**Kick-off: wheeled substation inspection robot with camera head**

Our buyers are integrators who sell monitoring systems to grid operators. They need a robot that makes inspection rounds outdoors and reads hot spots, corona and gauges. They fit their own imagers and keep their own spares, so modules must come off with hand tools.

**Volume and cost:** 100 a year. Factory cost €20,000 without imagers; dedicated tooling €15,000 in all. We are a sheet-metal and machining shop without foundry or moulding, and two fitters do the assembly.

**Imagers (given):** an ultraviolet imager and a zoom camera, each 60 × 64 × 108 mm, and a thermal core of 42 × 42 × 54 mm; 1.2 kg together. They look the same way, from at least 0.9 m up. Pan is endless at 60°/s, tilt ±90° at 30°/s.

**Size:** within 1.0 m long, 800 mm wide and 1.3 m high in every position of wheels and head. Ground clearance 60 mm. Mass 70 kg.

**Driving:** 1.5 m/s, and ramps of 1 in 6. Aisles are too tight for a turning circle: it must turn on the spot and also move straight sideways.

**Energy:** 48 V, 5 hours at 200 W average. It docks by itself on the integrators' charger, which has three sprung contacts at 28 mm pitch, 5 A, that reach up under the tail.

**Environment:** IP55, −20 to +50 °C. Radio link at 2.4 GHz.

**Loads, without lasting damage:**
- lifting by hand, 400 N on each side
- running into a post, 700 N rearward anywhere across the front
- a sideways push of 200 N on the head

It must stop by itself for people and obstacles, and hold on a ramp with its power off.

The designer's answer:

**What the yard asks of it**

The mass budget is 70 kg, but I size the drives for 80 kg, or 785 N. A ramp of 1 in 6 takes 129 N, and rolling at 3 % adds 24 N. That is 38 N a wheel, or 4.9 N m on a 254 mm tyre. The other cases are the post, the lift and the push on a tall head.

**Moving sideways in an aisle**

Skid steering saves four drives, but it can't move sideways. Roller wheels can, but their small rollers fill with gravel. I drive and steer all four wheels, each through ±90°.

Turned across, the wheels span track plus tyre: 444 + 254 = 698 mm. The 800 mm limit would allow a track of 546 mm, which would resist tipping better. But the steering guards already reach 296 mm from the centre line, and the bumper ends at 302 mm. A wider track would put the corners outside the bumper, so I drew 444 mm. That proves too narrow for the push on the head, as the check below shows.

**Wheel and leg**

A 200 W, 3000 rpm motor gives 0.64 N m. Through 25:1 and about 90 % efficiency that makes 14 N m, against 4.9 N m needed, at up to 120 rpm; 1.5 m/s takes 113 rpm. A gearless hub motor would have to make the ramp torque itself, and would be a special. The motor's spring brake holds 16 N m at the wheel.

The wheel runs on its own 42CrMo4 axle in two 6005 bearings, so the reducer carries torque only. The leg is milled 6061-T6, 30 mm thick. Its foot is the lowest point of the body, at 74 mm.

**Steering over the wheel**

The tyre's middle lies on the steering axis, so driving forces don't turn the leg. Scrubbing on the spot takes at most 200 N × 30 mm = 6 N m at a friction of 1. A 100 W motor through 70:1 gives 20 N m.

A side force of 200 N at the ground bends the hollow spindle with 200 × 350 mm = 70 N m. On 30 mm outside and 22 mm inside that is 37 MPa. The spindle runs in a pair of 7006 angular-contact bearings, and a pin stops it at ±95°.

**A frame from plate and sheet**

A moulded shell would need moulds far beyond €15,000. A welded tube frame would need its own covers and seats for the electronics. I take a laser-cut 4 mm deck that carries drives and fuse blocks directly, four 20 × 30 mm cross beams above it, and a welded belly below that acts as the lengthwise beam. Turned sleeves in the beams take the screws' clamping force.

The pack, 48 V and 24 Ah, holds 1152 Wh: 5.8 h at 200 W. At 8.3 kg it belongs low, so it lies in the belly. It slides out through a rear door and plugs itself on to a floating socket when pushed home. Three nickel-plated copper strips under the tail meet the dock.

**Meeting a post**

With 700 N on an arm's tip at 302 mm, and the supports at 77 mm, the bar sees 700 × 225 mm = 158 N m. The bar is 2 mm S355, closed to a box by a welded 1.5 mm back. Its weakest section, through slots and holes, comes to about 90 MPa. In 5052, which yields near 90 MPa beside a weld, nothing would be left.

The swept arms are milled 6061, each on a tenon with four M4 screws. The outermost screws take about 2.1 kN in shear, which makes them the tightest link.

A pressure strip on the bar opens the stop circuit. From a 0.2 m/s creep the brakes need 3 to 5 mm, and 30 ms of delay adds 6 mm; the strip is 14 mm deep. Driving at 1.5 m/s is allowed only ahead, while scanner and ultrasonic sensors see a clear way. A ramped stop at 0.3 g takes 0.38 m plus reaction.

**Three imagers at one metre**

One housing for all three would be wide and hard to balance on a single tilt axis. I hang a pod on each end of a tilt shaft at 992 mm: ultraviolet and thermal on the left, zoom camera and lamps on the right.

The load path runs through sheet mast walls, a 6 mm plate and four 14 mm posts inside the pedestal. A 200 N push gives each post 50 N; over 94 mm that bends it to about 9 MPa. The thin pedestal carries none of it.

Pan and tilt each have the same catalogue worm set, 60:1, and the same 24 V motor. Its 600 rpm become 60°/s. Both axes are rated at 6 N m. Pods of 6 kg that are 50 mm out of balance need 2.9 N m in tilt, and starting the pan in a quarter of a second needs about 1 N m. The worm locks itself, so neither axis has a brake. A tolerance ring slips at 18 N m if somebody forces the head.

**Leads through turning joints**

Each wheel's cable climbs inside the leg, passes up the hollow spindle and leaves by a side slot into a loose coil round the motor's stool. The stool has a wide window in which the cable swings. Steering is limited, so this needs no slip ring. Pan is endless, so a 22 mm capsule slip ring hangs under its hollow shaft. Pod leads pass through the tilt shaft.

**Rain, frost and radio**

The shell comes straight down on a hollow seal, and twelve standoffs set its squeeze from 6 to 4 mm. Hood, lids, caps, head and pods have their own seals. The pack warms itself, and each pod has a heater foil. An aluminium shell blocks 2.4 GHz, so the antennas sit under black polycarbonate, in windows of the sheet.

**What a hundred a year allows**

Covers and frame are mostly laser-cut and bent 5052, with flat cheeks welded in where a shape tapers. Blocks, legs and arms are milled, since patterns for castings would use up the tooling money. Shafts, hubs and stools are turned. Only the head housing and the pods get extrusion dies, which save milling out deep boxes.

Motors, reducers, servo drives, worm sets, scanner, safety relay and battery are bought.

**Building and servicing**

Bumper, belly and cross beams go on the deck first. The fitters build each corner as a module and bolt it up under the deck from above. Electronics, mast, shell and hood follow, then the pan unit, tilt unit and pods. Before the hood goes on, four ties are screwed up from below, each to a ledge and to the deck. The battery goes in last, before its door and the lids are closed. Each flank is a lid with two screws, behind which lie fuses, boards and the head's plugs.

**Check against the brief**

- Length: met, about 880 mm with a rear leg turned. Width: met, 698 mm, and 794 mm with the wider track below. Height: met, 1158 mm at the worst tilt.
- Ground clearance: met, 74 mm. Camera height: met looking level, with the lowest lens axis at 973 mm; looking straight down, the windows sink to about 0.85 m. Whether 0.9 m holds there too is a question for the buyer; if so, the tilt axis must rise by 53 mm, and the push below then needs about 92 kg.
- Mass: missed. The estimate is 80 kg: chassis 45, legs 19, wheels 6, head 4, pods 6. I ask the buyer whether about 88 kg, with the changes below, may stand, as a lighter robot tips sooner. Each wheel then needs 5.3 N m on the ramp, still well under its 14.
- Speed, ramp, turning and sideways travel: met by calculation, sideways only at the 0.2 m/s creep. Ramp holding: met, 16 against 4.5 N m a wheel at 88 kg.
- Pan and tilt: met in range and speed by calculation. The imagers fit: 64 + 42 mm stacked in 157 mm.
- Run time: met at 200 W with a new pack, 5.8 h; one that has lost over 13 % falls short and must be replaced; in frost, to be tested.
- Docking, IP55, temperature range and radio: to be tested.
- Lifting: met by calculation, and still to be tested. Half the robot's real weight is already 392 N, so 400 N a side leaves nothing for a jerk. I size for 858 N a side: the push below needs a robot of that weight, and a sudden lift doubles each side's half. The shell's 1.2 mm walls, sill and standoffs aren't proven for that, so two milled ties, 20 × 8 mm, run from each ledge to the deck, close to the steering blocks. Between its ties the ledge sees 858 N × 260 mm / 4 = 56 N m, or about 62 MPa at its vent hole. Each tie sees 429 N × 25 mm = 11 N m, or about 65 MPa, and pulls its deck screw with 0.6 kN. At the steering block a strip of deck about 60 mm wide sees 429 N × 49 mm = 21 N m, or about 130 MPa, and 5052 yields near 190 MPa away from welds.
- Post: as drawn, bar and arms hold by calculation: 90 MPa of S355's 355, and 700 N × 82 mm = 57 N m, or about 36 MPa of 6061's 270, at the arms' first pocket; the arms' screwed joint and the sheet neck behind the bar are to be tested, and the neck worked out first.
- Push on the head: missed. The posts hold; the mast's feet, where a push at 1158 mm pulls a screw with about 0.7 kN on a 3 mm flange, must still be worked out. But the robot tips first, at 785 N × 222 / 939 = 186 N near the housing's middle, and sooner higher up. The track must grow to 540 mm and the weight to 200 × 1158 / 270 = 858 N, or 88 kg, with ballast in the belly if the other changes add too little. That only just holds 200 N at 1158 mm, the top of a tilted pod, so a push there must prove it. Shell and bumper widen with the track, and the bar, the arms and their screws must be recalculated.
- Automatic stop: missed, and still to be tested. The scanner isn't safety-rated and sees only its own plane, at about 740 mm, so a small child can stay below it. Two safety-rated scanners for outdoor use, at shin height on opposite corners, must guard every direction of travel, at extra cost. Their room and view beside the turned wheels and motor tubes must still be checked.
- Service with hand tools: met for battery, pods, head and corners, which are screwed or plugged; a corner needs the head, hood and shell off first.
- Cost and tooling: not costed, nor are the hours counted for two fitters to build two robots a week. Bent sheet, shared drives, catalogue worms and only two dies serve it.

Some weak spots stay open. The wheels have no suspension, so one may unload on rough ground; grip and tipping there must be tested, and suspension added if they fail. The bumper is rigid, and its arms have no pressure strip; the new scanners must cover them. Braking above about 0.58 g would pitch the robot, hence the 0.3 g ramp. The spring brakes aren't ramped: in a power cut at speed they give 4 × 16 N m / 127 mm = 504 N, or 0.64 g at 80 kg. Weaker ones must be chosen that still hold the ramp and stop the creep within the strip.

The model that follows has neither the wider, heavier stance nor the new scanners and weaker brakes yet. Next come:
1. Stance, scanners and brakes: drawn and tested before release, together with a lift of 858 N a side.
2. The buyer's answers on mass and camera height, also before release.
3. A costing that includes all this.

design.py (build123d, millimetres) builds the pieces and their assembly, and ends with product, the parts list, where each made piece names the folder of its shop programs. Its other words: bodies: what moves as one, the first standing still; joins: how the copies of a body hold; joints: a tree, each at 0 in the pose drawn; couples: gears, screws, belts and cables; rolls: how it runs on the floor; cables: drawn only; order: each copy with the way it comes from, and how far; show: about six seconds of the product at work; along: threaded on before the wire is fixed; yearly: how many are made in a year; spec: the ratings, loads, sizes and flows of such a product; drives: what moves each axis; tools: tool points with their payload; tolerances: datums, sizes and fits that matter, by piece. Part 1 of 5:

FILE: design.py
"""Wheeled substation inspection robot: four steered and driven wheels, and a pan-tilt head with two camera pods.

x points to the robot's left, y to its rear, z up. Pieces of a corner are drawn about its steering axis with x outboard,
turned pieces about their own axis, and pieces of the body about its centre line.
"""

import math
from functools import cache

from build123d import *


# Axes
TYRE_D, TRACK, WHEELBASE = 254, 444, 466
AXLE_Z = TYRE_D / 2
PAN_Y, TILT_Z = 68, 992
STEER_RANGE, TILT_RANGE, STOP_ANGLE = 90, 90, 95

# Standard parts: bore, outside, width
BEARING_6005, BEARING_6900, BEARING_7006 = (25, 47, 12), (10, 22, 6), (30, 55, 13)
WHEEL_SEAL, SPINDLE_SEAL, TILT_SEAL = (30, 47, 6), (52, 65, 7), (25, 42, 5)
LOCKNUT = (30, 45, 7)  # KM6, M30 x 1.5
CIRCLIP_ROOT, CIRCLIP_GROOVE = 23.9, 1.3  # DIN 471, 25 x 1.2
SPACER_BORE, SPACER_D, SLIDE_7006_R = 30.1, 36, 29.98 / 2  # between the inner rings of a 7006 pair; the ring that the locknut moves slides on its seat
PITCH = {3: 0.5, 4: 0.7, 5: 0.8, 6: 1, 8: 1.25}
CLEARANCE = {3: 3.4, 4: 4.5, 5: 5.5, 6: 6.6, 8: 9}  # ISO 273 medium
COUNTERBORE = {3: 6.5, 4: 7.5, 5: 9.5, 6: 11}
CLINCH, STANDOFF_HOLE, PANEL_HOLE = {4: 5.4, 5: 6.4, 6: 8.7}, {3: 4.2, 4: 7.1}, 22.5  # holes of clinch nuts, clinch standoffs and IEC 60947-5-1 operators
LEAD_IN, SLIP, TIGHT = 0.5, 0.04, 0.02  # chamfer on fits; play of a pilot, taken off the shaft; N7 seats and pressed pins
GRIP, PUSH_FIT_D, PUSH_SHAFT_R = 0.01, 25, 24.97 / 2  # oversize of shafts in bearings; bores and shafts of the head, which slide together by hand
O_RING, O_GROOVE_W, O_GROOVE_DEEP, SHIM_T, GROMMET_D = 1.5, 2, 1.2, 1, 8
# Closed-cell EPDM foam, free and squeezed: on milled faces, under sheet lids, and between welded parts
FOAM, FOAM_GAP, LID_FOAM, LID_GAP, SEAL, SEAL_GAP = 2, 1.4, 3, 2, 6, 4
SEAL_SINK = (SEAL - SEAL_GAP) / 2  # narrow seals are drawn at their free thickness, about the middle of their gap
SHEET, THIN = 2, 1.2  # thickness and inside radius of bent pieces: frame, panels

# Planetary reducers, frame 70: pilot 52, four M5 on 62, shaft 16 with a DIN 6885 key
REDUCER_D, REDUCER_PILOT, REDUCER_PCD, REDUCER_SHAFT = 70, 52, 62, 16
REDUCER_L, REDUCER_PILOT_L, REDUCER_SHAFT_L = 60, 5, 28
KEY_W, KEYWAY_TO, MOTOR_FRAME = 5, 10.3, 60
WHEEL_RATIO, STEER_RATIO = 25, 70

# Wheel, along its axis from the middle of the tyre, outboard positive
RIM_R, RIM_HALF, BEAD_R, BEAD_HALF = 82, 25, 75, 21
TREAD_R, TREAD_HALF = 111, 30
DOME_R, DOME_TOP, CAP_R = 51, 63, 23.5
RIM_SEAT, RIM_WEB, RIM_PCD, CAP_STEM, CAP_RING_AT, TYRE_STRETCH = 53, 5, 36, 10, 55.5, 3
RIM_POCKET, RIM_SKIN, PRY_NOTCH = (27, 44), 4.5, (6, 2)  # radii of the hollow behind the dome; notch in the cap for a screwdriver
AXLE_END, AXLE_FLANGE_D, AXLE_FLANGE_T = -4, 46, 7
WHEEL_BEARINGS, WHEEL_SEAL_AT, WHEEL_REDUCER_AT = (2, 25), 38, -12
CARRIER_D, CARRIER_PILOT, CARRIER_PCD, CARRIER_NOSE = 92, 75, 83, 44
CARRIER_NECK_D, CARRIER_NECK_AT = 80, -26  # inside the rim

# Leg
LEG_IN, LEG_OUT, LEG_W, LEG_BOTTOM, LEG_TOP = -74, -44, 104, 74, 312
LEG_KNEE, LEG_FLARE, LEG_POCKET, LEG_RECESS = 257, -26, 26, 18
LEG_SLOPE_TOP, LEG_HEEL_R, SEAM_W, SEAM_DEEP, SEAM_FROM, BAND_FROM, BAND_W, BOND = (-38, 299), 6, 4.5, 1, 176, 5, 32, 0.1
ARM_TOP, ARM_END_R, CABLE_WAY = 339, 29, 12
LEG_BOLTS = [(x, y) for x in (-66, -44) for y in (-36, 36)]
LEG_DOWELS = [(-55, -45), (-55, 45)]
LEG_DRAIN, LEG_POCKET_TOP = 8, 305
CABLE_Z, CABLE_HOLE, ARM_ROOF, WELL_FROM = 325, 11, 7, -23  # the cable's way through the arm, which is closed above
ARM_HOLLOWS, ARM_HOLLOW_DEEP = [(-58, -18.5, 24, 19), (-49.5, 18.5, 41, 19)], 21  # x, y, length, width
COVER_SCREWS = [(y, z) for y in (-45, 45) for z in (110, 142, 296)] + [(y, 83) for y in (-41, -16, 16, 41)]
TUBE_W, TUBE_H, TUBE_L, TUBE_Z, TUBE_WALL = 70, 80, 110, 133, 1.5

# Steering
BLOCK_BOTTOM, BLOCK_IN, BLOCK_OUT, BLOCK_HALF, BLOCK_PLATE = 340, -105, 71.5, 54, 12
BLOCK_BOSS_D, BLOCK_BOSS_TOP, BLOCK_DRUM_D = 72, 394, 98
BEAM_BOLTS = [(x, y) for x in (-92, -52) for y in (-42, 42)]
BLOCK_BOLTS = [(58, -42), (58, 42)]
SPINDLE_FLANGE_T, SPINDLE_PILOT, SPINDLE_PCD, SPINDLE_L, SPINDLE_BORE = 10, 28, 42, 122, 22
STEER_BEARINGS, STEER_SEAL_AT, SPINDLE_SLOT_Z, BUNG_Z = (350, 381), 341, 422, 347
STOOL_TOP, STOOL_D, STOOL_FLANGE_D, STOOL_FLANGE_T, STOOL_PCD, STOOL_LID = 468, 77, 100, 6, 89, 7
STOOL_TURN, STOOL_WINDOW_Z, STOOL_WINDOW_H, STOOL_WINDOW_TO = 7, 423, 24, 15.5  # the window is turned to the side that the cable bends to
LINER_T, LINER_LIP = 1, 4
STOP_PIN_R, STOP_PIN_ANGLE, STOP_GROOVE_DEEP = 42, 205, 24
SPINDLE_SLOT, COIL_R, COIL_TURNS, COIL_RISE = (10, 22), 52, 1.75, 32  # the wheel's cable, and its coil round the stool
GUARD_OUT, GUARD_TAB, SHELF_Z, SHELF_END, GUARD_SCREW_Z = 74, 26, 300, -16, 375
GUARD_SCREWS = (-85, 48)
SENSOR_SCREWS, SENSOR_LEAD_X = [(0, -8), (0, 8)], 60

# Deck and belly
DECK_Z, DECK_T = 380, 4
DECK_TOP = DECK_Z + DECK_T
DECK_GAP, DECK_END, DECK_SEAL_W = 2.5, 347, 7  # room between the deck's edge and the shell's skirt; the seal lies on the deck's top
BELLY_HALF, BELLY_END, BELLY_Z, BELLY_SEAMS, BELLY_TAB, ENGRAVED = 73, 345, 185, (-259, 173), (-331, -318, 197), 0.3
BELLY_NICKS, BELLY_NICK_Z = (-165, -133), (290, 300)
BELLY_FLANGE, BELLY_WAIST, BELLY_RIM_T, BELLY_SCREW_X = 94, 81, 3, 84  # the rim, by which the belly hangs and is sealed
DRAINS = [(-45, -320), (45, 195)]
BOX_HALF, BOX_OUT, BOX_Z, BOX_CHAMFER = 69, 230, 270, 23
BELLY_SCREWS = [(s * BELLY_SCREW_X, y) for s in (-1, 1) for y in (-303, -115, 115, 335)]
BOX_SCREWS = [(x, y) for x in (115, 210) for y in (-79, 79)]
BEAM_W, BEAM_H, BEAM_L, BEAM_SLEEVE_D, BEAM_SLEEVE_RIM = 20, 30, 364, 11, 2
HATCH_W, HATCH_L, WINDOW_Y, LEAD_X = 138, 262, 304, 90  # openings in the deck
CONVERTER_LEADS = {1: (13, -13), -1: (-13, 13)}  # y of the input and the output, left and right

# The battery slides in through a door at the rear, and plugs itself on to a floating socket in its stop
BATTERY_W, BATTERY_L, BATTERY_H, BATTERY_Z = 120, 440, 140, 208
BATTERY_TOP, BATTERY_BACK = BATTERY_Z + BATTERY_H, BELLY_END + LID_GAP - SEAL_GAP
BATTERY_FRONT, PAD_Z, PAD = BATTERY_BACK - BATTERY_L, 230, (80, 20)
GRIP_RECESS, GRIP_Z, GRIP_D, BATTERY_NOSE = (100, 60, 36), 275, 14, 4  # the pack's handle, and the chamfer that leads it in
STOP_FACE, STOP_TOP = BATTERY_FRONT - SEAL_GAP, 310
DOCKING_Z, DOCKING_NOSE, DOCKING_REACH, DOCKING_LEAD, DOCKING_FLOAT = 285, (64, 20), 12, 3, 1.5
DOCKING_BODY, DOCKING_BACK, DOCKING_FLANGE, DOCKING_FLANGE_T, DOCKING_SCREWS = (76, 24), 22, (96, 28), 7, [(-42, 0), (42, 0)]
DOOR_SCREWS = [(x, z) for x in (-45, 45) for z in (198, 364)]
STRAP_Y, STRAP_SCREW_X = 55, 88

# Sound pickup and charging strips
PICKUP_X, PICKUP_Z = 16, 211
CONTACT_Y, CONTACT_W, CONTACT_L, CONTACT_T, CONTACT_PITCH = 275, 20, 120, 3, 28
CONTACT_RAMP = (8, 2)  # the dock's sprung contacts ride up it
CONTACT_SCREW, STUD_D, STUD_L, NUT_H = 40, 4, 25, 3.2  # flush-head clinch studs with ISO 4032 nuts
TERMINAL_D, TERMINAL_H = 14, 8  # bosses that lift the terminals off the belly's floor
INSULATOR_W, INSULATOR_L, INSULATOR_T = 124, 130, 5
INSULATOR_SCREWS = [(x, y) for x in (-53, 53) for y in (-53, 53)]

# Bumper
BUMPER_FRONT, BUMPER_DEPTH, BUMPER_HALF, BUMPER_BOTTOM, BUMPER_TOP = -439, 28, 183, 260, 324
SLOTS, SLOT_PITCH, SLOT_W, SLOT_Z, BUMPER_BOLT_X = 20, 14, 5, 297, 77
KEYHOLE_D, KEYHOLE_Z = 9, 294
BUMPER_BACK = BUMPER_FRONT + BUMPER_DEPTH
BACK_T, BACK_HALF, BACK_HOLE, BUMPER_DRAINS = 1.5, 180, 10, [(110, -423)]  # a plate closes the bar to a box
TIP_X, TIP_FRONT, TIP_BACK, TIP_BOTTOM = 302, -393, -362, 293
TENON_X, TENON_FRONT, TENON_PLAY, TENON_SCREWS = 140, -434, 0.3, [(148, -422), (174, -422)]
ARM_POCKETS, ARM_POCKET_L = (204, 240, 276), 32
EDGE_R, EDGE_HALF, EDGE_Z, EDGE_SCREW_X = 14, 168, 274, 120
NECK_HALF, NECK_BACK, NECK_LIP, NECK_KNEE, NECK_FRONT = 92, -317, -330, 318, BUMPER_BACK + BACK_T
NECK_SCREWS, NECK_BOLT_Z, BUMPER_BLOCK_W, BUMPER_BLOCK_L = [(81, -338), (102, -326)], (282, 304), 18, 20
FLOOR_SCREW_X, FLOOR_SCREW_Y, FLOOR_SCREW_Z = 50, -423, 274

# Shell
SHELL_TOP, SHELL_HALF, SHELL_END = 601, 300, 387
NOSE_HALF, TAIL_HALF = 251, 240
TOWER_FROM, TOWER_TO, FLANK_X, FLANK_HALF = 176, 290, 236, 111
CHIN_Y, CHIN_Z, BROW_Y, BROW_Z = 351, 427, 337, 566
NECK_BEND = 2 - CHIN_Y  # the bumper's neck turns down just behind the chin, which clears it
PANEL_HALF, PANEL_TOP_HALF, PANEL_BOTTOM, PANEL_T = 145, 166, 530, 1.5
TOP_PANEL = [(PANEL_TOP_HALF, BROW_Y - 1.2), (PANEL_TOP_HALF, 180), (207, 139)]
SONARS = [(-179, 547), (-105, 464), (105, 464), (179, 547)]
DROP_X, DROP_W, DROP_H = 213, 36, 24
SWITCH_Z, SWITCH_PITCH, VENT_Z = 500, 55, 445  # at the rear: charging socket, stop button and key switch; brake release, vent and reset button
RECOVERY_X = -145
SILL_Z, SILL_W, LUG_W, LUG_L, LUG_HOLE, LUG_CLEARANCE = DECK_TOP + SEAL_GAP, 10, 22, 23, 15, 5.5  # the sill inside the shell's foot, and its lugs
WASHER_M4 = (4.1, 9, 1)  # bonded seal
LUGS_ALONG = [(0, 0.7), (2, 0.25), (2, 0.7), (4, 0.3), (4, 0.75), (6, 0.3)]  # on which facet of a side wall, and how far along
CAP_X, CAP_Y, CAP_W, CAP_L, CAP_H = 228, 258, 100, 130, 30
CAP_GROOVES, CAP_GROOVE_PITCH, CAP_GROOVE_W, CAP_GROOVE_DEEP = 9, 11.5, 4.5, 3
CAP_SCREWS = [(x, y) for x in (-42, 42) for y in (-57, 57)]
CAP_ROOM, CAP_STOP_D = [(29, -60, 7), (44, -41, 7), (44, 41, 7), (29, 60, 7)], 6.8
LEDGE_X, LEDGE_Z, LEDGE_SIZE, LEDGE_WALL, LEDGE_R = 285, 402, 22, 2, 3  # the ledges are the handles
# Ties from the ledges to the deck: on which facet of a side wall, and how far along; lengths count inward from the wall's inside
TIE_FACETS, TIE_W, TIE_T, TIE_END, TIE_SCREWS, TIE_BOSS_D = [(2, 0.475), (4, 0.525)], 20, 8, 29, (-22.8, 21), 14
# Each flank is a lid, behind which lie the fuses, the boards, the stop circuit and the head's plugs
LID_HALF, OPENING_HALF, OPENING_BOTTOM, OPENING_TOP, OPENING_CORNER = 109, 95, 400, 572, (33, 45)
RIB_PITCH, RIB_DEPTH, HOOK_L, LID_SWING, LID_LIP = 55, 12, 26, 4.5, 5
LID_SEAL, LID_SEAL_W, LID_STANDOFF_L, LID_SCREWS = 4, 9, 4, [(-97, 419), (97, 419)]

# Hood, mast and pedestal
HOOD_TOP, HOOD_HALF, HOOD_TOP_HALF = 717, 151, 106
HOOD_SEAL, HOOD_SEAL_W, HOOD_GAP = 9, 12, 6
HOOD_BOTTOM = SHELL_TOP + PANEL_T + HOOD_GAP
COAMING_HALF, COAMING_END, COAMING_Y, COAMING_BOTTOM, COAMING_TOP = 140, 286, 12, 578, 615  # round the roof's opening
HOOD_SIDE = [(309, HOOD_BOTTOM), (309, 697), (286, HOOD_TOP), (-205, HOOD_TOP), (-287, HOOD_BOTTOM)]
HOOD_SCREWS = [(x, y) for x in (-55, 55) for y in (-57, 210)]
LAMP_D, LAMP_L, LAMP_Z = 54, 25, 662
SCANNER_D, SCANNER_Y, SCANNER_H, SCANNER_PLAY = 104, -143, 50, 4  # its cap stands free in a round hole of the visor
BULKHEAD_Y = -85
SCANNER_SCREWS = [(-35, 0), (35, 0)]
MAST_Y, MAST_HALF, MAST_T, MAST_PLATE_T = 172, 85, 3, 6
MAST_TOP = HOOD_TOP - THIN
MAST_FEET, MAST_HEADS = [(-55, 155), (55, 155)], [(-55, 188), (55, 188)]
GIRDER_SCREWS, GIRDER_H = [(y, z) for y in (-155, 155) for z in (625, 690)], 50
TRAY_Z, TRAY_HALF, TRAY_SCREW_X, TRAY_SCREW_Z = 520, 78, 55, 505
PEDESTAL_HALF, PEDESTAL_TOP, VISOR_BOTTOM, VISOR_TOP, VISOR_FRONT, VISOR_CHAMFER = 80, 810, 762, 783, -205, 39
PEDESTAL_FRONT, PEDESTAL_BOTTOM = -69, HOOD_TOP + SEAL_GAP
PEDESTAL_SIDE = [(221, PEDESTAL_BOTTOM), (221, 760), (171, PEDESTAL_TOP), (-53, PEDESTAL_TOP), (-79, VISOR_TOP), (VISOR_FRONT, VISOR_TOP), (VISOR_FRONT, VISOR_BOTTOM)]
POSTS, POST_D, POST_THREAD = [(x, y) for x in (-68, 68) for y in (-52, 52)], 14, 15  # about the pan axis
POST_PILOT, POST_PILOT_L = 9, 3  # the head finds its place again after a service
PEDESTAL_SCREWS = [(0, -57), (0, 57)]

# Electronics: x, y, length, width, height
DRIVE = (82, WHEELBASE / 2, 116, 58, 50)
CONVERTER = (165, 0, 110, 70, 32)
CONTACTOR, RELAY = (-165, -42, 60, 44, 60), (-165, 42, 76, 46, 70)
FUSES_24, FUSES_12, CHOPPER = (165, -125, 84, 44, 30), (-165, 125, 84, 44, 30), (-160, -125, 94, 50, 36)
COMPUTER, CONTROLLER, RADIO = (0, -92, 140, 120, 55), (0, 28, 120, 80, 30), (0, 122, 120, 64, 34)
ANTENNA = (179, 90, 24, 76, 3)
EAR, EAR_T = 7, 4
BOARD_T, STANDOFF_L = 1.6, 12
POWER_BOARD, POWER_BOARD_HOLES, POWER_BOARD_X = (110, 140), [(x, y) for x in (-50, 50) for y in (-65, 65)], 166
AXIS_BOARD, AXIS_BOARD_HOLES = (68, 52), [(x, y) for x in (-30, 30) for y in (-22, 22)]
POWER_PLUGS = {"battery +": (-42, -48), "battery -": (-42, -22), "contactor in": (-22, -48), "contactor out": (2, -52), "dock": (-42, 2), "socket": (-42, 24), "charge": (-36, 46),
               "24 V": (-8, 54), "12 V": (6, 54), "chopper": (44, -52), "drive 1": (44, -33), "drive 3": (44, -14), "drive 4": (44, 5), "drive 2": (44, 24), "sense": (30, 56)}
AXIS_PLUGS = {"in": (-14, 20), "out": (12, 20), "motor": (29, 2), "encoder": (-4, -20)}
PAN_BOARD_AT, TILT_BOARD_AT, SWITCH_H = (165, 120), (-34, -40), 14
BRIDGE_AT, THERMAL_PADS = (18.5, -1), {"Pan": (16, 22, 9), "Tilt": (16, 22, 8)}  # a pad behind each motor bridge leads its heat into the deck or the head's cover

# Pan
FOOT_W, FOOT_L, FOOT_T = 158, 128, 10
FOOT_TOP = PEDESTAL_TOP + FOOT_T
PAN_BASE_D, PAN_BASE_H, PAN_BASE_PILOT, PAN_BASE_PCD, PAN_BASE_FLANGE = 128, 38, 64, 104, 14.5
PAN_HOLLOW_R, PAN_HOLLOW_SWEEP, PAN_HOLLOW_W, PAN_HOLLOW_DEEP = 41, 22, 12, 26  # four, in the base's underside
PAN_BEARINGS, PAN_SEAL_AT, PAN_SHAFT_END, HOLLOW = (812, 836), 851, 727, 18
TETHER_R, TETHER_ANGLES, TETHER_Z, PAN_TRAY_D, PAN_TRAY_T, PAN_TRAY_RIM = 41, (0, 104, 256), 730, 96, 5, 6  # the tray under the worm drive, and its posts
RING_D, RING_L, RING_FLANGE_D, RING_FLANGE_T, RING_PCD, RING_STUB_D, RING_STUB_L = 22, 56, 44.5, 2.4, 35, 7.8, 9  # capsule slip ring, size 22
WASHER_M8 = (8.4, 16, 1.6)  # ISO 7089

# Worm drives, about the wheel's axis from the face that carries the bracket
MODULE, TEETH, WORM_D, WORM_FACE, WORM_THREAD_L, BACKLASH = 1, 60, 16, 10, 24, 0.08
HELIX = math.degrees(math.asin(MODULE / WORM_D))
WORM_LEAD = math.pi * MODULE / math.cos(math.radians(HELIX))
WORM_TIP = 0.7  # width of the thread's groove at its root
WORM_Y, WORM_Z, CHEEK_GAP, FAR_CHEEK, NEAR_CHEEK, BRACKET_BASE = 38.1, 24, 27, -35, 38, 8
WORM_BEARINGS, WORM_SCREW_X, WHEEL_HUB_D, FLAT = (-33, 29), 23, 31, 1
CLUTCH_D, CLUTCH_W, CLUTCH_GROOVE, CLUTCH_Z = 23, 10, 10.3, -10  # groove of a tolerance ring 25 x 10, which lets the wheel slip if the head is forced
MESH_HOLE = 6  # for M5: the bracket shifts to set the backlash
HEAD_MOTOR_FRAME, HEAD_MOTOR_HOLES, HEAD_MOTOR_SHAFT = 42, 31, 6  # NEMA 17 face
BRACKET_TAPS, BRACKET_HOLES = [(-20, 47), (20, 47)], [(-9, 53), (9, 53)]
BRACKET_RELIEF, BRACKET_RELIEF_DEEP = 68, 1  # over the end of the tilt sleeve

# Head
HEAD_BOTTOM, HEAD_TOP, HEAD_HALF, HEAD_L, HEAD_R = 860, 1038, 86, 120, 12
HEAD_WALL, HEAD_ROOF, HEAD_COVER_T, HEAD_COVER_R, HEAD_COVER_POCKET = 6, 4, 11, 10, 7
HEAD_H, HEAD_MID = HEAD_TOP - HEAD_BOTTOM, (HEAD_TOP + HEAD_BOTTOM) / 2
HEAD_SCREWS = [(a * (HEAD_HALF - 7), b * (HEAD_H / 2 - 7)) for a in (-1, 1) for b in (-1, 1)]
SIDE_SCREW_X, SIDE_SCREW_Z, SIDE_RECESSES = 80.5, -45, ((-56, -37), (43, 56))  # the recesses stop short of the gaskets
HEAD_IN = HEAD_HALF - HEAD_WALL
PLINTH_STOCK, PLINTH_Z, PLINTH_RELIEF, PLINTH_SEAT_END = 0.5, (3, 70.5), 1, -15  # a plinth inside the profile, in which the tilt drive's seat is milled
SLEEVE_PILOT, SLEEVE_D, SLEEVE_T, SLEEVE_PCD, SLEEVE_SINK, ENCODER_PCD = 66, 88, 12, 77, 5, 57
TILT_SHAFT_HALF, TILT_COLLAR_D, ENCODER_L = 113, 28, 21
HUB_FROM, HUB_D, HUB_FLANGE_T, HUB_PCD, HUB_PILOT, HUB_SCREW_X, HUB_RING_X, TILT_PIN_R = 99, 70, 5, 54, 24, 108.5, 101.5, 29
HUB_DOWEL, HUB_DOWEL_D, HUB_DOWEL_HOLE = [(0, -29)], 4, 4.1  # it clocks the pod on its hub

# Pods, about the middle of each
POD_X, POD_W, POD_H, POD_L, POD_PLATE, POD_STEP, POD_WALL = 166, 102, 163, 290, 10, 1, 2.2
POD_TUBE_L, POD_STOP_D = POD_L - 2 * (POD_PLATE + FOAM_GAP), 5.4
POD_IN = POD_X - POD_W / 2 + POD_STEP
POD_SCREWS = [(x, z) for x in (-46, 46) for z in (-76.5, 0, 76.5)]
WINDOW_D, WINDOW_Z, SMALL_WINDOW_D, SMALL_WINDOW_Z, WINDOW_SEAT = 67, -19, 42, 53, 4.5
EMITTER_D, EMITTER_X, EMITTER_Z = 17, 13, 49
CAMERA_W, CAMERA_H, CAMERA_L, CAMERA_SCREWS = 60, 64, 105, (35, 85)
CAMERA_TRAY_T, HEATER = 4, (40, 60, 1)
TRAY_SCREWS, CORE_SCREWS = [(-24, -68), (24, -68)], [(-26, SMALL_WINDOW_Z), (26, SMALL_WINDOW_Z)]

X, Y, Z = Vector(1, 0, 0), Vector(0, 1, 0), Vector(0, 0, 1)
CUT = Mode.SUBTRACT


# ---------------------------------------------------------------- Sketches and features

def outline(points):
    """A closed sketch through points; a third number rounds that corner."""
    at = [Vector(p[0], p[1]) for p in points]
    corners = []
    for i, p in enumerate(points):
        radius = p[2] if len(p) > 2 else 0
        a, b = (at[i - 1] - at[i]).normalized(), (at[(i + 1) % len(at)] - at[i]).normalized()
        half = math.radians(a.get_angle(b)) / 2
        back = radius / math.tan(half)
        middle = at[i] + (a + b).normalized() * (radius / math.sin(half) - radius) if radius else None
        corners.append((at[i] + a * back, middle, at[i] + b * back))
    with BuildSketch() as sketch:
        with BuildLine():
            for (start, middle, end), (following, _, _) in zip(corners, corners[1:] + corners[:1]):
                if middle is not None:
                    ThreePointArc(start, middle, end)
                if (following - end).length > 1e-6:
                    Line(end, following)
        make_face()
    return sketch.sketch


def rect(w, h, r=0, at=(0, 0)):
    return [(at[0] + a * w / 2, at[1] + b * h / 2, r) for a, b in ((-1, -1), (1, -1), (1, 1), (-1, 1))]


def both(half):
    """One half of an outline and its mirror image across the first coordinate."""
    return [*half, *((-p[0], *p[1:]) for p in reversed(half))]


def beside(points, by, closed=False):
    """The line that runs so far to the left of points."""
    at, out = [Vector(p[0], p[1]) for p in points], []
    for i, p in enumerate(at):
        before = p - at[i - 1] if closed or i else at[1] - p
        after = at[(i + 1) % len(at)] - p if closed or i < len(at) - 1 else before
        a, b = Z.cross(before.normalized()), Z.cross(after.normalized())
        q = p + (a + b) * (by / (1 + a.dot(b)))
        out.append((q.X, q.Y))
    return out


def folded(points, t=SHEET, r=SHEET):
    """The section of a sheet that lies to the left of points and is bent to inside radius r."""
    left = [(b[0] - a[0]) * (c[1] - b[1]) > (b[1] - a[1]) * (c[0] - b[0]) for a, b, c in zip(points, points[1:], points[2:])]
    near, far = [0, *(r + t * k for k in left), 0], [0, *(r + t * (not k) for k in left), 0]
    return [(*p, q) for p, q in zip(points, near)] + [(*p, q) for p, q in zip(beside(points, t), far)][::-1]


def eased(profile, size=LEAD_IN):
    """A counter-clockwise (r, z) profile with its square outside corners chamfered."""
    out = []
    for a, p, b in zip(profile[-1:] + profile, profile, profile[1:] + profile[:1]):
        u, v = Vector(p[0] - a[0], p[1] - a[1]), Vector(b[0] - p[0], b[1] - p[1])
        if len(p) == 2 and p[0] and u.normalized().cross(v.normalized()).Z > 0.99 and min(u.length, v.length) >= 2.9 * size:
            u, v = u.normalized() * size, v.normalized() * size
            out += [(p[0] - u.X, p[1] - u.Y), (p[0] + v.X, p[1] + v.Y)]
        else:
            out.append(p)
    return out


def groove(r, root, middle, width):
    """The corners of a groove in a shaft of radius r, for a profile that rises."""
    return [(r, middle - width / 2, 0), (root, middle - width / 2), (root, middle + width / 2), (r, middle + width / 2, 0)]


def polar(r, angle):
    return r * math.cos(math.radians(angle)), r * math.sin(math.radians(angle))


def circle_of(count, pcd, first=45):
    return [polar(pcd / 2, first + k * 360 / count) for k in range(count)]


def spots(way, level, points):
    """Places on the face at that level which looks along way; points are (y, z), (x, z) or (x, y)."""
    k = [abs(c) for c in way].index(1)
    return [Plane(origin=(*p[:k], level, *p[k:2]), z_dir=way).location for p in points]


def sunk(places, depth):
    return [at * Pos(0, 0, -depth) for at in places]


def prism(along, points, start, end, mode=Mode.ADD):
    """Extrudes an outline, or a sketch, from start to end along X, Y or Z."""
    plane = Plane.YZ.offset(start) if along is X else Plane.XZ.offset(-start) if along is Y else Plane.XY.offset(start)
    sketch = outline(points) if isinstance(points, list) else points
    extrude(plane * sketch, amount=abs(end - start), dir=along * math.copysign(1, end - start), mode=mode)


def turn(profile):
    revolve(Plane.XZ * outline(profile), Axis.Z)


def rod(places, d, length, mode=Mode.ADD):
    with Locations(*places):
        Cylinder(d / 2, length, align=(Align.CENTER, Align.CENTER, Align.MAX), mode=mode)


def drill(places, d, depth):
    rod(places, d, depth, CUT)


def taper(places, d, depth):
    """A 90 degree countersink, d across at the face."""
    with Locations(*places):
        Cone(d / 2 - depth, d / 2, depth, align=(Align.CENTER, Align.CENTER, Align.MAX), mode=CUT)


def seat(places, d, depth):
    drill(places, d, depth)
    taper(places, d + 2 * LEAD_IN, LEAD_IN)


def tap(places, size, depth):
    """A blind thread; its core runs three pitches deeper."""
    drill(places, size, depth)
    drill(places, size - PITCH[size], depth + 3 * PITCH[size])


def counterbore(places, size, sink, depth):
    drill(places, CLEARANCE[size], depth)
    drill(places, COUNTERBORE[size], sink)


def countersink(places, size, depth):
    """For ISO 10642 heads."""
    drill(places, CLEARANCE[size], depth)
    taper(places, 2.24 * size, (2.24 * size - CLEARANCE[size]) / 2)


def saddle(profile, half, plan=None):
    """A thin sheet, bent across x to that side view, that fits between two walls; half(y, z) is half the room between them, plan its whole outline from above."""
    at, inner = [Vector(0, *p) for p in profile], [Vector(0, *p) for p in beside(profile, THIN)]
    ways = [(b - a).normalized() for a, b in zip(at, at[1:])]
    flats = [0, *(2 * THIN * math.tan(math.radians(a.get_angle(b)) / 2) + 0.4 for a, b in zip(ways, ways[1:])), 0]
    widths = [min(half(q.Y, q.Z) for q in (p, behind, p - before * flat, p + after * flat))
              for p, behind, flat, before, after in zip(at, inner, flats, ways[:1] + ways, ways + ways[-1:])]
    wide = SHELL_HALF
    prism(X, folded(profile, THIN, THIN), -wide, wide)
    for k, way in enumerate(ways):
        if way.Z or not plan:
            length, facet = (at[k + 1] - at[k]).length, Plane(origin=at[k], x_dir=X, z_dir=X.cross(way))
            edge = [(widths[k], flats[k]), (widths[k + 1], length - flats[k + 1]), (widths[k + 1], length + 0.1), (wide, length + 0.1), (wide, -0.1), (widths[k], -0.1)]
            for s in (-1, 1):
                extrude(facet * outline([(s * x, y) for x, y in edge]), amount=1.4 * THIN, both=True, mode=CUT)
    if plan:
        prism(Z, plan, 0, TILT_Z, Mode.INTERSECT)


def arc_slot(radius, middle, sweep, width):
    with BuildSketch() as sketch:
        with BuildLine(mode=Mode.PRIVATE) as path:
            CenterArc((0, 0), radius, middle - sweep, 2 * sweep)
        SlotArc(path.wire(), width)
    return sketch.sketch


# ---------------------------------------------------------------- Wheel and leg

RIM = eased([
    (BEAD_R - 2.5, -RIM_HALF), (RIM_R, -RIM_HALF), (RIM_R, -BEAD_HALF), (BEAD_R, -BEAD_HALF), (BEAD_R, BEAD_HALF), (RIM_R, BEAD_HALF), (RIM_R, RIM_HALF),
    (68, RIM_HALF, 3), (58, 36, 4), (DOME_R, 36, 2), (DOME_R, DOME_TOP, 13), (CAP_R, DOME_TOP), (CAP_R, RIM_SEAT + RIM_WEB),
    (CAP_STEM / 2, RIM_SEAT + RIM_WEB), (CAP_STEM / 2, RIM_SEAT, 0), (AXLE_FLANGE_D / 2, RIM_SEAT), (AXLE_FLANGE_D / 2, RIM_SEAT - 2),
    (48, RIM_SEAT - 2, 4), (48, 33), (56.5, 33), (BEAD_R - 2.5, 16)])
STEM_R = CAP_STEM / 2 - 0.05
HUB_CAP = eased([  # an O-ring holds it, and seals the axle's bore
    (0, RIM_SEAT - 1), (STEM_R, RIM_SEAT - 1), *groove(STEM_R, CAP_STEM / 2 - O_GROOVE_DEEP, CAP_RING_AT, O_GROOVE_W), (STEM_R, RIM_SEAT + RIM_WEB), (10, RIM_SEAT + RIM_WEB),
    (10, DOME_TOP - 1.8), (CAP_R - 0.3, DOME_TOP - 1.8), (CAP_R - 0.3, DOME_TOP + 0.5), (0, DOME_TOP + 0.5)])
AXLE_SHOULDER = WHEEL_BEARINGS[1] + BEARING_6005[2]
SHAFT_6005_R, SHAFT_6900_R, SHAFT_7006_R = ((size[0] + GRIP) / 2 for size in (BEARING_6005, BEARING_6900, BEARING_7006))
AXLE = eased([
    (REDUCER_SHAFT / 2, AXLE_END), (SHAFT_6005_R, AXLE_END), *groove(SHAFT_6005_R, CIRCLIP_ROOT / 2, WHEEL_BEARINGS[0] - CIRCLIP_GROOVE / 2, CIRCLIP_GROOVE),
    (SHAFT_6005_R, AXLE_SHOULDER), (WHEEL_SEAL[0] / 2, AXLE_SHOULDER), (WHEEL_SEAL[0] / 2, RIM_SEAT - AXLE_FLANGE_T),
    ((AXLE_FLANGE_D - SLIP) / 2, RIM_SEAT - AXLE_FLANGE_T), ((AXLE_FLANGE_D - SLIP) / 2, RIM_SEAT), (11, RIM_SEAT), (11, 40), (REDUCER_SHAFT / 2, 40)])
SEAT_6005_R = (BEARING_6005[1] - TIGHT) / 2
CARRIER = eased([
    (REDUCER_D / 2 + 0.5, LEG_OUT - 3), ((CARRIER_PILOT - SLIP) / 2, LEG_OUT - 3), ((CARRIER_PILOT - SLIP) / 2, LEG_OUT), (CARRIER_D / 2, LEG_OUT),
    (CARRIER_D / 2, CARRIER_NECK_AT), (CARRIER_NECK_D / 2, CARRIER_NECK_AT + 3), (CARRIER_NECK_D / 2, -4), (38, 0),
    (26.25, 0), (26.25, CARRIER_NOSE), (SEAT_6005_R, CARRIER_NOSE), (SEAT_6005_R, WHEEL_BEARINGS[1]), (21, WHEEL_BEARINGS[1]),
    (21, WHEEL_BEARINGS[0] + BEARING_6005[2]), (SEAT_6005_R, WHEEL_BEARINGS[0] + BEARING_6005[2]), (SEAT_6005_R, WHEEL_REDUCER_AT + 6),
    (REDUCER_PILOT / 2, WHEEL_REDUCER_AT + 6), (REDUCER_PILOT / 2, WHEEL_REDUCER_AT), (REDUCER_D / 2 + 0.5, WHEEL_REDUCER_AT)])
BEARING_SPACER = [(12.55, WHEEL_BEARINGS[0] + BEARING_6005[2]), (15, WHEEL_BEARINGS[0] + BEARING_6005[2]), (15, WHEEL_BEARINGS[1]), (12.55, WHEEL_BEARINGS[1])]
KEYWAY = rect(KEYWAY_TO, KEY_W, at=(KEYWAY_TO / 2, 0))
CARRIER_BOLTS = [(y, AXLE_Z + z) for y, z in circle_of(4, CARRIER_PCD)]


@cache
def make_rim():
    with BuildPart() as part:
        turn(RIM)
        with BuildSketch(Plane.XY.offset(DOME_TOP - RIM_SKIN)):
            Circle(RIM_POCKET[1])
            Circle(RIM_POCKET[0], mode=CUT)
        extrude(amount=-10, mode=CUT)
        drill(spots(Z, RIM_SEAT + RIM_WEB, circle_of(4, RIM_PCD)), CLEARANCE[5], RIM_WEB)
    return part.part


@cache
def make_hub_cap():
    with BuildPart() as part:
        turn(HUB_CAP)
        width, deep = PRY_NOTCH
        prism(Z, rect(4 * deep, width, 2, (CAP_R + deep, 0)), RIM_SEAT, DOME_TOP + 1, CUT)
    return part.part


@cache
def make_bearing_spacer():
    """It carries the force of pressing the axle in from one inner ring to the other"""
    with BuildPart() as part:
        turn(BEARING_SPACER)
    return part.part


@cache
def make_axle():
    with BuildPart() as part:
        turn(AXLE)
        prism(Z, KEYWAY, AXLE_END, RIM_SEAT, CUT)
        drill(spots(Z, RIM_SEAT, circle_of(4, RIM_PCD)), 5, AXLE_FLANGE_T)
    return part.part


@cache
def make_hub_carrier():
    with BuildPart() as part:
        turn(CARRIER)
        drill(spots(Z, 0, circle_of(4, REDUCER_PCD)), CLEARANCE[5], -WHEEL_REDUCER_AT)
        tap(spots(-Z, LEG_OUT, circle_of(4, CARRIER_PCD)), 5, 12)
    return part.part


@cache
def make_leg():
    with BuildPart() as part:
        side = [(LEG_IN, LEG_BOTTOM), (LEG_OUT, LEG_BOTTOM, LEG_HEEL_R), (LEG_OUT, LEG_KNEE, 12), (*LEG_SLOPE_TOP, 12), (LEG_FLARE, LEG_TOP - 3),
                (LEG_FLARE, LEG_TOP), (LEG_IN, LEG_TOP)]
        prism(Y, side, -LEG_W / 2, LEG_W / 2)
        axle = spots(X, LEG_OUT, [(0, AXLE_Z)])
        drill(axle, REDUCER_D + 1, LEG_OUT - LEG_IN)
        seat(axle, CARRIER_PILOT, 3.5)
        prism(X, rect(SEAM_W, 2 * (LEG_TOP - SEAM_FROM), SEAM_W / 2, (0, LEG_TOP)), LEG_OUT - SEAM_DEEP, LEG_FLARE, CUT)
        # pockets and cable way behind the cover
        prism(X, rect(80, 199, 9, (0, 188.5)), LEG_IN, LEG_IN + LEG_RECESS, CUT)
        prism(X, rect(90, 120, 9, (0, 228)), LEG_IN, LEG_IN + LEG_POCKET, CUT)
        prism(X, rect(56, 60, 9, (0, LEG_POCKET_TOP - 30)), LEG_IN, LEG_IN + LEG_POCKET, CUT)
        prism(X, rect(CABLE_WAY + 2, LEG_TOP - AXLE_Z, at=(0, (LEG_TOP + AXLE_Z) / 2)), LEG_IN, LEG_IN + LEG_POCKET, CUT)
        drill(spots(-Z, LEG_BOTTOM, [(LEG_IN + LEG_RECESS / 2, 0)]), LEG_DRAIN, 16)  # from the lowest point of recess and motor tube
        drill(spots(-X, LEG_IN, CARRIER_BOLTS), CLEARANCE[5], LEG_OUT - LEG_IN)
        tap(spots(-X, LEG_IN, COVER_SCREWS), 3, 8)
        tap(spots(Z, LEG_TOP, LEG_BOLTS), 6, 17)
        drill(spots(Z, LEG_TOP, LEG_DOWELS), 6 - TIGHT, 12)
        drill(spots(Z, LEG_TOP, LEG_DOWELS), 5.8, 12.5)
        with Locations(*spots(Z, LEG_TOP - 12.5, LEG_DOWELS)):  # the drill's point
            Cone(0, 2.9, 1.74, align=(Align.CENTER, Align.CENTER, Align.MAX), mode=CUT)
    return part.part


@cache
def make_leg_band():
    with BuildPart() as part:
        prism(Z, rect(BAND_W, LEG_W, 1, (BAND_FROM + BAND_W / 2, 0)), 0, THIN)
    return part.part


@cache
def make_leg_arm():
    height, shoulder = ARM_TOP - LEG_TOP, Vector(LEG_FLARE, -LEG_W / 2)
    tangent = polar(ARM_END_R, math.degrees(math.atan2(shoulder.Y, shoulder.X) + math.acos(ARM_END_R / shoulder.length)))
    with BuildPart() as part:
        half = [(LEG_IN, -LEG_W / 2), (shoulder.X, shoulder.Y), tangent]
        prism(Z, half + [(x, -y) for x, y in reversed(half)], LEG_TOP, ARM_TOP)
        axis = spots(Z, ARM_TOP, [(0, 0)])
        rod(axis, 2 * ARM_END_R, height)
        seat(axis, SPINDLE_PILOT, 4.5)
        # the cable comes up behind the cover, and passes through a bore to a well under the spindle's flange; two hollows in the underside
        prism(Z, rect(2 * LEG_POCKET, CABLE_WAY, CABLE_WAY / 2, (LEG_IN, 0)), LEG_TOP, ARM_TOP - ARM_ROOF, CUT)
        prism(Z, rect(CABLE_WAY / 2 - WELL_FROM, CABLE_WAY, CABLE_WAY / 2, ((CABLE_WAY / 2 + WELL_FROM) / 2, 0)), CABLE_Z - CABLE_WAY / 2, ARM_TOP, CUT)
        drill(spots(-X, LEG_IN, [(0, CABLE_Z)]), CABLE_HOLE, WELL_FROM + CABLE_WAY / 2 - LEG_IN)
        for x, y, length, width in ARM_HOLLOWS:
            prism(Z, rect(length, width, 5, (x, y)), LEG_TOP, LEG_TOP + ARM_HOLLOW_DEEP, CUT)
        counterbore(spots(Z, ARM_TOP, LEG_BOLTS), 6, 7, height)
        drill(spots(Z, ARM_TOP, LEG_DOWELS), 6 + TIGHT, height)
        drill(spots(Z, ARM_TOP, [polar(STOP_PIN_R, STOP_PIN_ANGLE)]), 6 - TIGHT, height)
        counterbore(spots(-Z, LEG_TOP, circle_of(6, SPINDLE_PCD, 30)), 5, 5.5, height)
        drill(spots(-Z, LEG_TOP, [(0, 0)]), 6.1, 3)
    return part.part


@cache
def make_leg_cover():
    with BuildPart() as part:
        prism(X, rect(LEG_W, ARM_TOP - LEG_BOTTOM, 3, (0, (ARM_TOP + LEG_BOTTOM) / 2)), LEG_IN - SHEET, LEG_IN)
        prism(X, rect(TUBE_W - 2 * TUBE_WALL, TUBE_H - 2 * TUBE_WALL, 1, (0, TUBE_Z)), LEG_IN - SHEET, LEG_IN, CUT)
        drill(spots(X, LEG_IN, COVER_SCREWS), CLEARANCE[3], SHEET)
    return part.part


@cache
def make_motor_tube():
    with BuildPart() as part:
        prism(X, rect(TUBE_W, TUBE_H), -TUBE_L, 0)
        prism(X, rect(TUBE_W - 2 * TUBE_WALL, TUBE_H - 2 * TUBE_WALL), -TUBE_L, 0, CUT)
    return part.part


@cache
def make_tube_end():
    with BuildPart() as part:
        prism(X, rect(TUBE_W - 1, TUBE_H - 1, 1), -SHEET, 0)
        drill(spots(X, 0, [(0, 7 - TUBE_H / 2)]), 3, SHEET)  # vent
    return part.part


# ---------------------------------------------------------------- Steering

STEER_SPACER, PAN_SPACER = ((low + BEARING_7006[2], high) for low, high in (STEER_BEARINGS, PAN_BEARINGS))
SPINDLE_THREAD = (STEER_BEARINGS[1] + BEARING_7006[2] - ARM_TOP - 1, 64)
SPINDLE_SOCKET = STOOL_TOP - REDUCER_PILOT_L - REDUCER_SHAFT_L - ARM_TOP
SPINDLE = eased([
    (SPINDLE_BORE / 2, -4), ((SPINDLE_PILOT - SLIP) / 2, -4), ((SPINDLE_PILOT - SLIP) / 2, 0), (SPINDLE_SEAL[0] / 2, 0), (SPINDLE_SEAL[0] / 2, SPINDLE_FLANGE_T),
    (17.5, SPINDLE_FLANGE_T), (17.5, SPINDLE_FLANGE_T + 1), (SHAFT_7006_R, SPINDLE_FLANGE_T + 1),
    (SHAFT_7006_R, STEER_SPACER[0] - ARM_TOP), (SLIDE_7006_R, STEER_SPACER[0] + 1 - ARM_TOP), (SLIDE_7006_R, SPINDLE_THREAD[1] - 1.2), (13.8, SPINDLE_THREAD[1]),
    (13.8, SPINDLE_L), (REDUCER_SHAFT / 2, SPINDLE_L), (REDUCER_SHAFT / 2, SPINDLE_SOCKET, 0), (SPINDLE_BORE / 2, SPINDLE_SOCKET)])
STOOL_H = STOOL_TOP - DECK_Z
STOOL = eased([
    (BLOCK_BOSS_D / 2, 0), (STOOL_FLANGE_D / 2, 0), (STOOL_FLANGE_D / 2, STOOL_FLANGE_T), (STOOL_D / 2, STOOL_FLANGE_T), (STOOL_D / 2, STOOL_H),
    (REDUCER_PILOT / 2, STOOL_H), (REDUCER_PILOT / 2, STOOL_H - STOOL_LID), (BLOCK_BOSS_D / 2, STOOL_H - STOOL_LID)])


@cache
def make_spindle():
    with BuildPart() as part:
        turn(SPINDLE)
        prism(Z, KEYWAY, SPINDLE_SOCKET, SPINDLE_L, CUT)
        prism(X, rect(*SPINDLE_SLOT, SPINDLE_SLOT[0] / 2, (0, SPINDLE_SLOT_Z - ARM_TOP)), -15, 0, CUT)
        drill(spots(Z, SPINDLE_FLANGE_T, circle_of(6, SPINDLE_PCD, 30)), 5, SPINDLE_FLANGE_T)
    return part.part


def spacer(start, end):
    """Between the inner rings of a 7006 pair. It is faced to the measured length between its housing's shoulders, so the locknut is
    tightened solid and the pair has the light preload that is ground into it. It also carries the force of pressing the shaft in"""
    return [(SPACER_BORE / 2, 0), (SPACER_D / 2, 0), (SPACER_D / 2, end - start), (SPACER_BORE / 2, end - start)]


@cache
def make_steering_spacer():
    with BuildPart() as part:
        turn(spacer(*STEER_SPACER))
    return part.part


@cache
def make_steering_block():
    plate = DECK_Z - BLOCK_PLATE
    with BuildPart() as part:
        prism(Z, rect(BLOCK_OUT - BLOCK_IN, 2 * BLOCK_HALF, 4, ((BLOCK_OUT + BLOCK_IN) / 2, 0)), plate, DECK_Z)
        rod(spots(Z, plate, [(0, 0)]), BLOCK_DRUM_D, plate - BLOCK_BOTTOM)
        top, bottom = spots(Z, BLOCK_BOSS_TOP, [(0, 0)]), spots(-Z, BLOCK_BOTTOM, [(0, 0)])
        rod(top, BLOCK_BOSS_D - 0.1, BLOCK_BOSS_TOP - DECK_Z)
        # seats of the seal and both bearings, the groove of the stop pin and two pockets
        drill(top, 49, BLOCK_BOSS_TOP - BLOCK_BOTTOM)
        seat(top, BEARING_7006[1] - TIGHT, BEARING_7006[2])
        seat(bottom, SPINDLE_SEAL[1], STEER_SEAL_AT + SPINDLE_SEAL[2] - BLOCK_BOTTOM)
        seat(sunk(bottom, STEER_SEAL_AT + SPINDLE_SEAL[2] - BLOCK_BOTTOM), BEARING_7006[1] - TIGHT, STEER_BEARINGS[0] + BEARING_7006[2] - STEER_SEAL_AT - SPINDLE_SEAL[2])
        prism(Z, arc_slot(STOP_PIN_R, STOP_PIN_ANGLE, STOP_ANGLE, 7), BLOCK_BOTTOM, BLOCK_BOTTOM + STOP_GROOVE_DEEP, CUT)
        prism(Z, arc_slot(STOP_PIN_R - 1, STOP_PIN_ANGLE - 180, 61, 10), BLOCK_BOTTOM, BLOCK_BOTTOM + STOP_GROOVE_DEEP, CUT)
        prism(Z, rect(52, 68, 9, (-74, 0)), plate + 2.5, DECK_Z, CUT)
        tap(spots(Z, DECK_Z, circle_of(4, STOOL_PCD)), 5, 12)
        drill(spots(Z, DECK_Z, BEAM_BOLTS + BLOCK_BOLTS), 6, BLOCK_PLATE)
        drill(spots(Z, DECK_Z, [(SENSOR_LEAD_X, 0)]), 8, BLOCK_PLATE)
        for s in (-1, 1):
            tap(spots(Y * s, s * BLOCK_HALF, [(x, GUARD_SCREW_Z) for x in GUARD_SCREWS]), 3, 6)
    return part.part


@cache
def make_motor_stool():
    with BuildPart() as part:
        turn(STOOL)
        prism(X, rect(STOOL_FLANGE_D, STOOL_WINDOW_H, at=(0, STOOL_WINDOW_Z - DECK_Z)), -STOOL_D / 2, STOOL_WINDOW_TO, CUT)  # the wheel's cable swings in this window
        drill(spots(Z, STOOL_FLANGE_T, circle_of(4, STOOL_PCD, 45 - STOOL_TURN)), CLEARANCE[5], STOOL_FLANGE_T)
        drill(spots(Z, STOOL_H, circle_of(4, REDUCER_PCD, 45 - STOOL_TURN)), CLEARANCE[5], STOOL_LID)
    return part.part

@cache
def make_steering_guard():
    half, web = BLOCK_HALF + SHEET, GUARD_TAB - 2 * SHEET
    with BuildPart() as part:
        prism(Z, folded([(BLOCK_IN, -half), (GUARD_OUT, -half), (GUARD_OUT, BLOCK_HALF)]), BLOCK_BOTTOM, DECK_Z - 0.5)
        prism(Y, folded([(SHELF_END, SHELF_Z), (GUARD_OUT, SHELF_Z), (GUARD_OUT, BLOCK_BOTTOM)]), -web, web)
        prism(Z, folded([(GUARD_OUT - 14, -GUARD_TAB), (GUARD_OUT, -GUARD_TAB), (GUARD_OUT, GUARD_TAB), (GUARD_OUT - 14, GUARD_TAB)]), SHELF_Z + 6, BLOCK_BOTTOM - 3)
        drill(spots(Y, half, [(x, GUARD_SCREW_Z) for x in GUARD_SCREWS]), CLEARANCE[3], 2 * half)
        drill(spots(-Z, SHELF_Z, SENSOR_SCREWS), CLEARANCE[3], SHEET)
    return part.part


@cache
def make_guard_cheek():
    # the guard's second cheek is welded on, as the U is too deep for the brake
    with BuildPart() as part:
        prism(Y, [(BLOCK_IN, BLOCK_BOTTOM), (GUARD_OUT, BLOCK_BOTTOM), (GUARD_OUT, DECK_Z - 0.5), (BLOCK_IN, DECK_Z - 0.5)], BLOCK_HALF, BLOCK_HALF + SHEET)
        drill(spots(-Y, BLOCK_HALF, [(x, GUARD_SCREW_Z) for x in GUARD_SCREWS]), CLEARANCE[3], SHEET)
    return part.part

# ---------------------------------------------------------------- Frame, belly and bumper

CORNERS = [(a, b) for a in (1, -1) for b in (-1, 1)]  # front left, rear left, front right, rear right


def at_corners(points):
    return [(a * (TRACK / 2 + x), b * WHEELBASE / 2 + a * y) for a, b in CORNERS for x, y in points]


def twice(points):
    """Points and the same turned half round."""
    return [*points, *((-x, -y) for x, y in points)]


def moved(points, x, y):
    return [(p[0] + x, p[1] + y, *p[2:]) for p in points]


def ears(unit):
    x, y, length = unit[:3]
    return [(x - length / 2 - EAR, y), (x + length / 2 + EAR, y)]


def feet(unit):
    x, y, length = unit[:3]
    return [(x - length / 4, y), (x + length / 4, y)]


SHELL_SIDE = [(NOSE_HALF, -SHELL_END), (SHELL_HALF, -TOWER_TO), (SHELL_HALF, -TOWER_FROM), (FLANK_X, -FLANK_HALF),
              (FLANK_X, FLANK_HALF), (SHELL_HALF, TOWER_FROM), (SHELL_HALF, TOWER_TO), (TAIL_HALF, SHELL_END)]  # the left side from above
SHELL_INSIDE = [(*p, r * THIN) for p, r in zip(beside(SHELL_SIDE, THIN), (0, 1, 1, 2, 2, 1, 1, 0))]


def lug_place(facet, along, s):
    a, b = (Vector(s * x, y, SILL_Z) for x, y in SHELL_SIDE[facet:facet + 2])
    inward = Z.cross(b - a).normalized() * s
    return Plane(origin=a + (b - a) * along + inward * THIN, x_dir=inward, z_dir=Z).location


LUGS = [lug_place(facet, along, s) for s in (1, -1) for facet, along in LUGS_ALONG]
SHELL_SCREWS = [tuple((at * Pos(LUG_HOLE, 0)).position)[:2] for at in LUGS]
TIES = [lug_place(facet, along, s) * Pos(0, 0, DECK_Z - SILL_Z) for s in (1, -1) for facet, along in TIE_FACETS]
TIE_TAPS = [tuple((at * Pos(TIE_SCREWS[1], 0)).position)[:2] for at in TIES]
DRIVE_SCREWS = [(a * x, b * y) for a, b in CORNERS for x, y in ears(DRIVE)]
UNIT_SCREWS = DRIVE_SCREWS + [p for size in (CONTACTOR, RELAY, FUSES_24, FUSES_12, CHOPPER) for p in ears(size)]
BEAM_Y = [b * WHEELBASE / 2 + y for b in (-1, 1) for _, y in BLOCK_BOLTS]
BELLY_BOLTS = [(s * BELLY_SCREW_X, y) for s in (-1, 1) for y in BEAM_Y]  # through beams, deck and rim: the belly is the frame's lengthwise beam
BOARD_STANDOFFS = moved(POWER_BOARD_HOLES, POWER_BOARD_X, 0) + moved(AXIS_BOARD_HOLES, *PAN_BOARD_AT)
STRAP_SCREWS = [(x, y) for y in (-STRAP_Y, STRAP_Y) for x in (-STRAP_SCREW_X, STRAP_SCREW_X)]
LEAD_HOLES = at_corners([(SENSOR_LEAD_X, 0)]) + [(s * LEAD_X, y) for s, leads in CONVERTER_LEADS.items() for y in leads]


def shell_foot(inset):
    """What lies so far inside the shell's lower edge."""
    return outline(beside(both(SHELL_SIDE), THIN + inset, closed=True)) & outline(rect(2 * SHELL_HALF, 2 * (DECK_END + DECK_GAP - inset)))


@cache
def make_deck():
    tapped = BELLY_SCREWS + both(NECK_SCREWS) + twice(BOX_SCREWS) + STRAP_SCREWS + UNIT_SCREWS + TIE_TAPS
    with BuildPart() as part:
        prism(Z, shell_foot(DECK_GAP), DECK_Z, DECK_TOP)
        # openings over the belly, for the steering stools and for the harness
        prism(Z, rect(HATCH_W, HATCH_L, 4), DECK_Z, DECK_TOP, CUT)
        for s in (-1, 1):
            prism(Z, rect(110, 26, 8, (0, s * WINDOW_Y)), DECK_Z, DECK_TOP, CUT)
        for d, points in (
                (STOOL_FLANGE_D + 0.5, at_corners([(0, 0)])), (GROMMET_D, LEAD_HOLES), (CLEARANCE[6], at_corners(BEAM_BOLTS + BLOCK_BOLTS) + BELLY_BOLTS), (4, tapped),
                (CLINCH[5], twice(MAST_FEET)), (LUG_CLEARANCE, SHELL_SCREWS), (CLEARANCE[4], twice(feet(CONVERTER))), (STANDOFF_HOLE[3], BOARD_STANDOFFS)):
            drill(spots(Z, DECK_TOP, points), d, DECK_T)
    return part.part


@cache
def make_cross_beam():
    bolts = twice([(TRACK / 2 + x, 0) for x, y in BEAM_BOLTS if y > 0] + [(BELLY_SCREW_X, 0)])
    with BuildPart() as part:
        prism(X, rect(BEAM_W, BEAM_H), -BEAM_L / 2, BEAM_L / 2)
        prism(X, rect(BEAM_W - 2 * SHEET, BEAM_H - 2 * SHEET), -BEAM_L / 2, BEAM_L / 2, CUT)
        drill(spots(Z, BEAM_H / 2, bolts), BEAM_SLEEVE_D, SHEET)
        drill(spots(-Z, -BEAM_H / 2, bolts), CLEARANCE[6], SHEET)
    return part.part


BEAM_SLEEVE = eased([  # it stands on the beam's lower wall, so that the screw can't crush the tube
    (CLEARANCE[6] / 2, SHEET - BEAM_H, 0), (BEAM_SLEEVE_D / 2 - 0.1, SHEET - BEAM_H), (BEAM_SLEEVE_D / 2 - 0.1, 0), (7.5, 0, 0), (7.5, BEAM_SLEEVE_RIM), (CLEARANCE[6] / 2, BEAM_SLEEVE_RIM, 0)])


@cache
def make_beam_sleeve():
    with BuildPart() as part:
        turn(BEAM_SLEEVE)
    return part.part


BELLY_RIM = DECK_Z - BELLY_RIM_T
DOORWAY = rect(BATTERY_W + 2, BATTERY_H + 3, 3, (0, BATTERY_Z + (BATTERY_H + 3) / 2))  # in line with the rails and their guides
CONTACT_SCREWS = [(k * CONTACT_PITCH, y) for k in (-1, 0, 1) for y in (-CONTACT_SCREW, CONTACT_SCREW)]
BELLY_MARKS = [*(((y, BELLY_Z + 1), (y, BELLY_RIM - 1)) for y in BELLY_SEAMS), tuple((y, BELLY_TAB[2]) for y in BELLY_TAB[:2]),
               *(tuple((y, z) for z in BELLY_NICK_Z) for y in BELLY_NICKS)]


@cache
def make_belly_floor():
    half = BELLY_HALF - THIN
    with BuildPart() as part:
        prism(X, folded([(-BELLY_END, BELLY_RIM), (-BELLY_END, BELLY_Z), (BELLY_END, BELLY_Z), (BELLY_END, BELLY_RIM)]), -half, half)
        drill(spots(-Y, -BELLY_END, [(PICKUP_X, PICKUP_Z)]), PANEL_HOLE, SHEET)
        drill(spots(-Y, -BELLY_END, FLOOR_BOLTS), CLINCH[5], SHEET)
        drill(spots(-Y, -BELLY_END, [(0, EDGE_Z)]), GROMMET_D, SHEET)
        # the battery's doorway, the drains, and holes for the bosses of the charging strips' terminals
        prism(Y, DOORWAY, BELLY_END - SHEET, BELLY_END, CUT)
        drill(spots(Y, BELLY_END, DOOR_SCREWS), STANDOFF_HOLE[4], SHEET)
        drill(spots(-Z, BELLY_Z, DRAINS), GROMMET_D, SHEET)
        drill(spots(-Z, BELLY_Z, moved(CONTACT_SCREWS, 0, CONTACT_Y)), TERMINAL_D + 1, SHEET)
        drill(spots(-Z, BELLY_Z, moved(INSULATOR_SCREWS, 0, CONTACT_Y)), CLINCH[5], SHEET)
    return part.part
